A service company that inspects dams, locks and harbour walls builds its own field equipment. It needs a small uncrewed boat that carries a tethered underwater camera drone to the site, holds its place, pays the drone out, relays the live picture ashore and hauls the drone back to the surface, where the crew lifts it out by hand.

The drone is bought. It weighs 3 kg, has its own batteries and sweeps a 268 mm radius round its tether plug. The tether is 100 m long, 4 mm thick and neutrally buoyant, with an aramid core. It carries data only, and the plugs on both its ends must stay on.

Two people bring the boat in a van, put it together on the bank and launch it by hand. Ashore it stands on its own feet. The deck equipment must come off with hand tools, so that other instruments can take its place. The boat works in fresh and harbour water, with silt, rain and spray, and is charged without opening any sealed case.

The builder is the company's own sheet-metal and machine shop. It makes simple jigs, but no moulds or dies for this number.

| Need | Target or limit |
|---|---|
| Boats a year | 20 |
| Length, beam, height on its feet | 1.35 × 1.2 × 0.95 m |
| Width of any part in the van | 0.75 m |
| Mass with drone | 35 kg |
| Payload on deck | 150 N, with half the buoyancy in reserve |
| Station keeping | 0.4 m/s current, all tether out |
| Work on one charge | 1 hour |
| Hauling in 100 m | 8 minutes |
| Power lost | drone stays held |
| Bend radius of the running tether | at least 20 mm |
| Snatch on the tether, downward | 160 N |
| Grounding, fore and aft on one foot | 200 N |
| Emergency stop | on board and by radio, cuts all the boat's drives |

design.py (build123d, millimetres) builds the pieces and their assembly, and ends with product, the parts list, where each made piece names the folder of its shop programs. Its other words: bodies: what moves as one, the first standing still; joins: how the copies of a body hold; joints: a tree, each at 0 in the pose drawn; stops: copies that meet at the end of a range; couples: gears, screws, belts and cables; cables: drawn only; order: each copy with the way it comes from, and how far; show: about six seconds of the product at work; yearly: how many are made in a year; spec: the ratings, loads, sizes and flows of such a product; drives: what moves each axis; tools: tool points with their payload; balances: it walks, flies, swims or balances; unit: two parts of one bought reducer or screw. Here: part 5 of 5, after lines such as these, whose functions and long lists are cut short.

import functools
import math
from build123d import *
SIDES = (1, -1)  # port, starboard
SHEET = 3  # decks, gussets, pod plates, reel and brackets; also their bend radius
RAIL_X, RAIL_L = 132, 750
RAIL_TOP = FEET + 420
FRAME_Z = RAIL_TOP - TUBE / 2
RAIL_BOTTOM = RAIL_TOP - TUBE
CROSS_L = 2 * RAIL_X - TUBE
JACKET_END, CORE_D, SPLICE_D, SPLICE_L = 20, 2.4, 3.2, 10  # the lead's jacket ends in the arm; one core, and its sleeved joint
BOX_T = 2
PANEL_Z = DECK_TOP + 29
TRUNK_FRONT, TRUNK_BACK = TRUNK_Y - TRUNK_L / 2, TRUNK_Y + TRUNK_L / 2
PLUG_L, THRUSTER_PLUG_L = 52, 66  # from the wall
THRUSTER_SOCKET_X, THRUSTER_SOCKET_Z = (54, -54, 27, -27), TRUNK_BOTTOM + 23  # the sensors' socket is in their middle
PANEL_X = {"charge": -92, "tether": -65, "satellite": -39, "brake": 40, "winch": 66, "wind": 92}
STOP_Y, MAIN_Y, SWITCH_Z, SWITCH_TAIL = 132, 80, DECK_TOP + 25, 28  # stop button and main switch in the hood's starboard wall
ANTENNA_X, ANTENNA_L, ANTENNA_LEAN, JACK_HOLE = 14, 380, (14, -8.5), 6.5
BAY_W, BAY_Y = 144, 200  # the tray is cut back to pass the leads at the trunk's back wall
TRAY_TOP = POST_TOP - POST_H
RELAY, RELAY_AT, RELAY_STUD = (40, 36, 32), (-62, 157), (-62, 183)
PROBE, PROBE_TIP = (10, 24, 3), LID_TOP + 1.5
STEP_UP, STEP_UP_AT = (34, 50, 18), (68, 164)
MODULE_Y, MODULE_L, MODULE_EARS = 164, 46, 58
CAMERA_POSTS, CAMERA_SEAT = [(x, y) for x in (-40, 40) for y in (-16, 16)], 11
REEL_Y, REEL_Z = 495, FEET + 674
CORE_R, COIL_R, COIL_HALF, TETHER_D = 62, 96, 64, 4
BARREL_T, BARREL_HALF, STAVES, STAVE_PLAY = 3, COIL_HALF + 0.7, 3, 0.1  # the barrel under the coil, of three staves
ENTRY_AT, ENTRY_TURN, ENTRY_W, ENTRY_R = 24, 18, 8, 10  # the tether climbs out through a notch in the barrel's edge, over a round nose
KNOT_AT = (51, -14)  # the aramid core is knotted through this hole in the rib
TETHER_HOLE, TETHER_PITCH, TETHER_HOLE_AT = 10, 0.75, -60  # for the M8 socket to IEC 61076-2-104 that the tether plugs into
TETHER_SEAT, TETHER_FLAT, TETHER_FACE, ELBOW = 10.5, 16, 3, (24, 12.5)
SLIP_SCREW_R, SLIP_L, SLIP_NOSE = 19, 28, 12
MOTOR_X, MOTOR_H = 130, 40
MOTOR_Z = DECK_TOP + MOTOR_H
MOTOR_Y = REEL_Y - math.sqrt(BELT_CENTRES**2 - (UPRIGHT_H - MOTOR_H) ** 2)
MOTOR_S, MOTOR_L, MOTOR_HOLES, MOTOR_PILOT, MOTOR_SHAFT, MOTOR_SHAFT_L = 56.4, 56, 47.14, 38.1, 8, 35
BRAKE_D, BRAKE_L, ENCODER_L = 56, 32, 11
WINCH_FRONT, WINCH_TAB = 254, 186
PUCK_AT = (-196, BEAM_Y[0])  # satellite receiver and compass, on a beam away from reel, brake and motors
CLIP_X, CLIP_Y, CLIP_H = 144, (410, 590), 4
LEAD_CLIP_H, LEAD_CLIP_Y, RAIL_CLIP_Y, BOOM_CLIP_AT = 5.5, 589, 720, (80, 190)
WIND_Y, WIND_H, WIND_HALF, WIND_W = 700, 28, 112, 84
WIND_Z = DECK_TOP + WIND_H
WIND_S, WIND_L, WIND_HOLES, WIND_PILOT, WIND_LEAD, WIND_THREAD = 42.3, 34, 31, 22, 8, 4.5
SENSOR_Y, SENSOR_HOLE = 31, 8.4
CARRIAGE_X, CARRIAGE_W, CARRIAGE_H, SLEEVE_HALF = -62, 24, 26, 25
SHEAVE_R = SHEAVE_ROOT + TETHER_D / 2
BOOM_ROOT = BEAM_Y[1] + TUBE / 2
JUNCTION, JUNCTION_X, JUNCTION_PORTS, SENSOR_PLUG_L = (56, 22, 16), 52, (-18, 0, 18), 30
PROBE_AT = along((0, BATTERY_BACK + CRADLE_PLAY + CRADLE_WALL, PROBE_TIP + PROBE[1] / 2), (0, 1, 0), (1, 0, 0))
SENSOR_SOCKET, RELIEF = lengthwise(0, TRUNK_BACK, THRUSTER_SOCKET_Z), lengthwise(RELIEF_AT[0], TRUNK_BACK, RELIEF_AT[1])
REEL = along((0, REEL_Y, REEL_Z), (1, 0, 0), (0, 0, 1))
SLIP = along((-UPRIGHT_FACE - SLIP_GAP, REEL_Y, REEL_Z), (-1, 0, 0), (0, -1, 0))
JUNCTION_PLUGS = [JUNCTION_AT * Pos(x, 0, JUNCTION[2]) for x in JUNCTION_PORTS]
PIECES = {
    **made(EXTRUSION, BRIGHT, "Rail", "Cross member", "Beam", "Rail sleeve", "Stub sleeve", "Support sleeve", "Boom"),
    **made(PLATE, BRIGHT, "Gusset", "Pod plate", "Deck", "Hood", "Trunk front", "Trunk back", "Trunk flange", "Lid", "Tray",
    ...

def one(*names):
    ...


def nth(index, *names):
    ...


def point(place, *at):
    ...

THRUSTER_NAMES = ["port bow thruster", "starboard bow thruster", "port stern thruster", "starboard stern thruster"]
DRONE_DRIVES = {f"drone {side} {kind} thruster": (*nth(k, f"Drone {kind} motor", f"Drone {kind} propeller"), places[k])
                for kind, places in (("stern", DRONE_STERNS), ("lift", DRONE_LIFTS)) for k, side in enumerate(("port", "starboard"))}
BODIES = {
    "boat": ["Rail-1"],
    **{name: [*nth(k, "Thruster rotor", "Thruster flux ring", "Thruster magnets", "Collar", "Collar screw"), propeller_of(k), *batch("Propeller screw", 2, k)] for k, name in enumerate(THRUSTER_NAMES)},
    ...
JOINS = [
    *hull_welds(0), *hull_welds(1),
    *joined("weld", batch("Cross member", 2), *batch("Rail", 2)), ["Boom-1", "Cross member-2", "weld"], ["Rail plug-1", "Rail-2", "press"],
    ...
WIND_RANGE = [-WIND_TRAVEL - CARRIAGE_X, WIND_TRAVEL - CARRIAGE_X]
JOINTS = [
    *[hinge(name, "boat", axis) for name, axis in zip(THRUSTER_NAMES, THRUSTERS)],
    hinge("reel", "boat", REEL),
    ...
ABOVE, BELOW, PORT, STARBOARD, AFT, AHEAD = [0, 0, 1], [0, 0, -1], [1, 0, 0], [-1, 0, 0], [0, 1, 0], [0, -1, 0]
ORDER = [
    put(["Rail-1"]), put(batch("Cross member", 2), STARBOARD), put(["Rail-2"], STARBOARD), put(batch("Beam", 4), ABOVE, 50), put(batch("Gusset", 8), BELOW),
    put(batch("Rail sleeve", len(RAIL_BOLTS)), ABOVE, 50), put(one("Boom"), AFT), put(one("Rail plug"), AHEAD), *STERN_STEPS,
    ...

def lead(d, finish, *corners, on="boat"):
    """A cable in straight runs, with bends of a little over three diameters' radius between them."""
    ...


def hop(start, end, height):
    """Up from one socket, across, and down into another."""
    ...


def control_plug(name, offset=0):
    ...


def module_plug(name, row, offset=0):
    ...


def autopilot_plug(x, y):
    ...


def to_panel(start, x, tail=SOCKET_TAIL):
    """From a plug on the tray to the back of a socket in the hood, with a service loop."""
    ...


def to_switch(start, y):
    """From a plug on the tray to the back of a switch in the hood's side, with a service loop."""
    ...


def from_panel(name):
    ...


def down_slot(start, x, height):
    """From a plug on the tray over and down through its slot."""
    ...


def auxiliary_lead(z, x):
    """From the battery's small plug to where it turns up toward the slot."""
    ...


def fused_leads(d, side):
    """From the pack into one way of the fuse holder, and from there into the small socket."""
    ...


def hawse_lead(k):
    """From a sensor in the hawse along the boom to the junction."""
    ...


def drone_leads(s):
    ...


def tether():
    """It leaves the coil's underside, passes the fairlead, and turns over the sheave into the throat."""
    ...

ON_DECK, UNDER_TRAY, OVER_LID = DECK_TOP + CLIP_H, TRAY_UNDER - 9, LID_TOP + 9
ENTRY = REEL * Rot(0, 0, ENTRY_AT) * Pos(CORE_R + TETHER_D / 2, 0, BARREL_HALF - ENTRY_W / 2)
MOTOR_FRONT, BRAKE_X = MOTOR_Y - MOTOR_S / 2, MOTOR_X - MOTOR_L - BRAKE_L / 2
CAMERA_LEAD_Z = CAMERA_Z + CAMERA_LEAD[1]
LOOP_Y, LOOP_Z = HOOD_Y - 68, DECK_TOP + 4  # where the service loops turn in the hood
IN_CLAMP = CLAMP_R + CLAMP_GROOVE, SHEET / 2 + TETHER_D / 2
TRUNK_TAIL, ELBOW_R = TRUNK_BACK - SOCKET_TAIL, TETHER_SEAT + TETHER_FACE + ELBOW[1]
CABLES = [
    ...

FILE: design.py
    lead(3, "red rubber", *down_slot(module_plug("winch", 0, -18), STEP_UP_AT[0] - 10, UNDER_TRAY), (STEP_UP_AT[0] - 10, STEP_UP_AT[1] - STEP_UP[1] / 2, UNDER_TRAY)),
    lead(3.5, "red rubber", auxiliary_lead(-5, -30)[0], *to_panel(auxiliary_lead(-5, -30)[1], PANEL_X["charge"])),
    lead(3, "red rubber", *hop(module_plug("winch", 0, 20), module_plug("wind", 0, -3), TRAY_TOP + 34)),
    *fused_leads(2, -1), *fused_leads(CORE_D, 1),  # the small lead by the 3 A fuse, and the charge lead by the 15 A fuse
    *[lead(d, finish, auxiliary_lead(z, x)[0], *hop(auxiliary_lead(z, x)[1], control_plug("battery", pin), TRAY_TOP + over))
      for d, finish, z, x, pin, over in ((2, "red rubber", 0, -40, -2.5, 24), (2.5, "black rubber", 5, -47, 0, 27))],
    lead(2, "white rubber", *down_slot(control_plug("relay"), RELAY_AT[0] + 4, UNDER_TRAY), (RELAY_AT[0] + 4, RELAY_AT[1] - RELAY[1] / 2, UNDER_TRAY)),
    lead(2, "white rubber", *down_slot(control_plug("leak"), 0, UNDER_TRAY), *[point(PROBE_AT, 0, -y, PROBE[2] / 2) for y in (PROBE[1], PROBE[1] / 2)]),
    *[lead(2.5, "red rubber", *to_switch(control_plug(name), y)) for name, y in (("stop", STOP_Y), ("main", MAIN_Y))],
    lead(3, "grey rubber", *to_panel(control_plug("brake"), PANEL_X["brake"])),
    lead(2.5, "grey rubber", *hop(control_plug("radio"), module_plug("radio", 0, 16), TRAY_TOP + 40)),
    lead(2.5, "grey rubber", *hop(control_plug("winch"), module_plug("winch", 0, 8), TRAY_TOP + 44)),
    lead(2.5, "grey rubber", *hop(control_plug("wind"), module_plug("wind", 0, 5), TRAY_TOP + 38)),
    lead(2.5, "grey rubber", *hop(control_plug("autopilot"), autopilot_plug(16, 12), TRAY_TOP + 34)),
    lead(2.5, "grey rubber", *hop(autopilot_plug(16, 22), module_plug("radio", 0, 6), TRAY_TOP + 44)),
    lead(3, "grey rubber", *hop(control_plug("sensors"), (-5, MODULE_Y + 14, TRAY_TOP + 19), TRAY_TOP + 50), (0, BAY_Y + 7, TRAY_TOP + 19),
         (0, BAY_Y + 7, THRUSTER_SOCKET_Z), (0, TRUNK_TAIL, THRUSTER_SOCKET_Z)),
    lead(3, "blue rubber", *hop(module_plug("modem", 0, -4), module_plug("radio", 0, -16), TRAY_TOP + 30)),
    lead(3, "blue rubber", (0, TRUNK_FRONT - CAMERA_SEAT, CAMERA_LEAD_Z), *hop((0, LOOP_Y + 16, CAMERA_LEAD_Z), module_plug("radio", 0), PANEL_Z + 20)),
    lead(4, "black rubber", *to_panel(module_plug("winch", 1, 16), PANEL_X["winch"])),
    lead(4, "yellow rubber", *to_panel(module_plug("wind", 1, 4), PANEL_X["wind"])),
    lead(3, "grey rubber", *to_panel(module_plug("modem", 1, 8), PANEL_X["tether"])),
    lead(3, "black rubber", *to_panel(autopilot_plug(3, 20), PANEL_X["satellite"])),
    *[lead(2, "black rubber", *to_panel(module_plug("radio", 1, 14 + 4 * s), s * ANTENNA_X, BOX_T + 10)) for s in SIDES],

    lead(5, "black rubber", *from_panel("winch"), (MOTOR_X - MOTOR_L + 7, MOTOR_FRONT - 18, MOTOR_Z), (MOTOR_X - MOTOR_L + 7, MOTOR_FRONT, MOTOR_Z)),
    lead(6, "black rubber", *from_panel("brake"), (BRAKE_X, MOTOR_FRONT - 18, MOTOR_Z), (BRAKE_X, MOTOR_Y - BRAKE_D / 2, MOTOR_Z)),
    lead(2, "black rubber", *[(BRAKE_X - x, MOTOR_Y - y, MOTOR_Z) for x, y in ((8, BRAKE_D / 2), (8, BRAKE_D / 2 + 8), (21, BRAKE_D / 2 + 8), (21, 16))]),  # the encoder's link
    lead(5, "yellow rubber", *from_panel("wind"), (CLIP_X, WINCH_FRONT + 14, ON_DECK + 8), (CLIP_X, MOTOR_FRONT, ON_DECK), (CLIP_X, CLIP_Y[1] + 25, ON_DECK),
         (CLIP_X, WIND_Y - 50, WIND_Z), (CLIP_X, WIND_Y - WIND_S / 2, WIND_Z)),
    lead(2.5, "black rubber", *[(x, WIND_Y + y, WIND_Z) for x, y in ((WIND_HALF + SHEET + 10, SENSOR_Y), (CLIP_X - 4, SENSOR_Y), (CLIP_X - 4, RAIL_L + 10 - WIND_Y))],
         *[(CROSS_L / 2 - CLIP_H, y, FRAME_Z) for y in (RAIL_L + 10, RAIL_CLIP_Y - 20)], *[point(JUNCTION_PLUGS[2], 0, 0, SENSOR_PLUG_L + z) for z in (20, 0)]),
    hawse_lead(0), hawse_lead(1),
    lead(4, "black rubber", *[(x, BOOM_ROOT + JUNCTION[2] / 2, z) for x, z in ((JUNCTION_X - 20, FRAME_Z - JUNCTION[1] / 2), (JUNCTION_X - 20, RAIL_BOTTOM - 16), (0, RAIL_BOTTOM - 16))],
         *[(0, LEAD_CLIP_Y + y, RAIL_BOTTOM - CLIP_H) for y in (15, -30)], *[point(SENSOR_SOCKET, 0, 0, PLUG_L + z) for z in (50, 0)]),
    lead(4, "black rubber", from_panel("satellite")[0], (PANEL_X["satellite"], PUCK_AT[1] + 10, PANEL_Z), (PUCK_AT[0] + 46, PUCK_AT[1] + 10, PANEL_Z - 6),
         *[(PUCK_AT[0] + x, PUCK_AT[1], RAIL_TOP + 7) for x in (34, 22)]),
    lead(5, "black rubber", *from_panel("tether"), (-CLIP_X, WINCH_FRONT + 14, ON_DECK + 8), (-CLIP_X, MOTOR_FRONT, ON_DECK), (-CLIP_X, REEL_Y - 50, ON_DECK),
         (-CLIP_X, REEL_Y, ON_DECK + 60), (-CLIP_X, REEL_Y, REEL_Z - 11)),
    lead(2, "grey rubber", point(SLIP, 0, 0, -SLIP_NOSE), point(REEL, 2, 0, TETHER_HOLE_AT - 3), on="reel"),
    lead(TETHER_D, "#b4b7bd rubber", *[point(REEL, *at) for at in ((ELBOW_R, 0, TETHER_HOLE_AT + ELBOW[0]), (ELBOW_R, 0, TETHER_HOLE_AT + ELBOW[0] + 7), (IN_CLAMP[0], 7, -13),
                                                                   (*IN_CLAMP, -2), (*IN_CLAMP, BARREL_HALF - ENTRY_W / 2))], *[point(ENTRY, 0, y, 0) for y in (-9.6, 1)], on="reel"),
    lead(1.5, "yellow fabric", *[point(REEL, *at) for at in ((*IN_CLAMP, -3), (KNOT_AT[0], 8, KNOT_AT[1]), (KNOT_AT[0], -4, KNOT_AT[1]))], on="reel"),  # the aramid core
    tether(), *drone_leads(1), *drone_leads(-1),
]

AHEAD_FULL, HARD_PORT = dict(zip(THRUSTER_NAMES, (1440, -1440, -1440, 1440))), dict(zip(THRUSTER_NAMES, (720, -2160, -720, 2160)))

product = {
    "name": "Modular surface water drone",
    "yearly": 20,
    "balances": True,
    "pieces": PIECES,
    "bodies": BODIES,
    "joins": JOINS,
    "joints": JOINTS,
    "stops": [{"joint": "level wind", "at": WIND_RANGE[0], "between": ["Carriage-1", "Level wind support-1"]},
              {"joint": "level wind", "at": WIND_RANGE[1], "between": ["Carriage-1", "Level wind bracket-1"]}],
    "couples": [{"follows": "winch rotor", "drive": "reel", "between": ["Motor pulley-1", "Reel pulley-1"], "belt": "Belt-1"},
                {"follows": "lead screw", "drive": "level wind", "ratio": 360 / WIND_LEAD, "between": ["Lead screw-1", "Lead nut-1"], "unit": True}],
    "drives": [*[{"joint": name, "by": nth(k, "Thruster stator", "Thruster rotor"), "rated": 0.2, "peak": 0.28, "speed": 25200} for k, name in enumerate(THRUSTER_NAMES)],
               # 80 : 15 on 24 V, in a closed loop with the encoder: two thirds of the holding torque at speed, and all of it from rest. The drained drone's weight takes 3.3;
               # the brake holds 10.7, which pulls the belt with 280 N. The drone docks at the surface, with its lower shell in the water
               {"joint": "reel", "by": one("Winch stator", "Winch rotor"), "rated": 4, "peak": 6, "speed": 240, "brake": True},
               {"joint": "level wind", "by": one("Level wind stator", "Lead screw"), "rated": 40, "peak": 60, "speed": 40},
               *[{"joint": name, "by": [motor, prop], "rated": 0.03, "peak": 0.05, "speed": 36000} for name, (motor, prop, _) in DRONE_DRIVES.items()]],
    "tools": [{"on": "Tether coil-1", "at": [CARRIAGE_X, REEL_Y - COIL_R, REEL_Z], "payload_kg": 3}],
    "cables": CABLES,
    "order": ORDER,
    "show": [{"move": AHEAD_FULL, "seconds": 1.5, "steady": True},
             {"move": HARD_PORT, "seconds": 1, "steady": True},
             {"move": {"level wind": WIND_RANGE[1] - 8}, "seconds": 3.5},
             {"move": {"level wind": 0}, "seconds": 3.5},
             {"move": {"reel": -360, "sheave": 360 * COIL_R / SHEAVE_R, "level wind": TETHER_D, "drone rise": 400, **{name: 1080 for name in DRONE_DRIVES}}, "seconds": 2},
             {"move": {"reel": 0, "sheave": 0, "level wind": 0, "drone rise": 0, **{name: 0 for name in DRONE_DRIVES}}, "seconds": 2}],
    "spec": {"grams": 26500,
             "volts": 14.8,
             "loads": [{"joint": "reel", "newton_metres": 6}, {"on": "Fairlead-1", "newtons": 80, "way": ABOVE},  # the winch stalled on a snagged tether
                       {"on": "Hawse-1", "newtons": 160, "way": BELOW},  # a snatch against the brake
                       {"on": "Foot bar-1", "newtons": 200, "way": AFT}, {"on": "Winch deck-1", "newtons": 150, "way": BELOW}]},  # running aground; payload
}
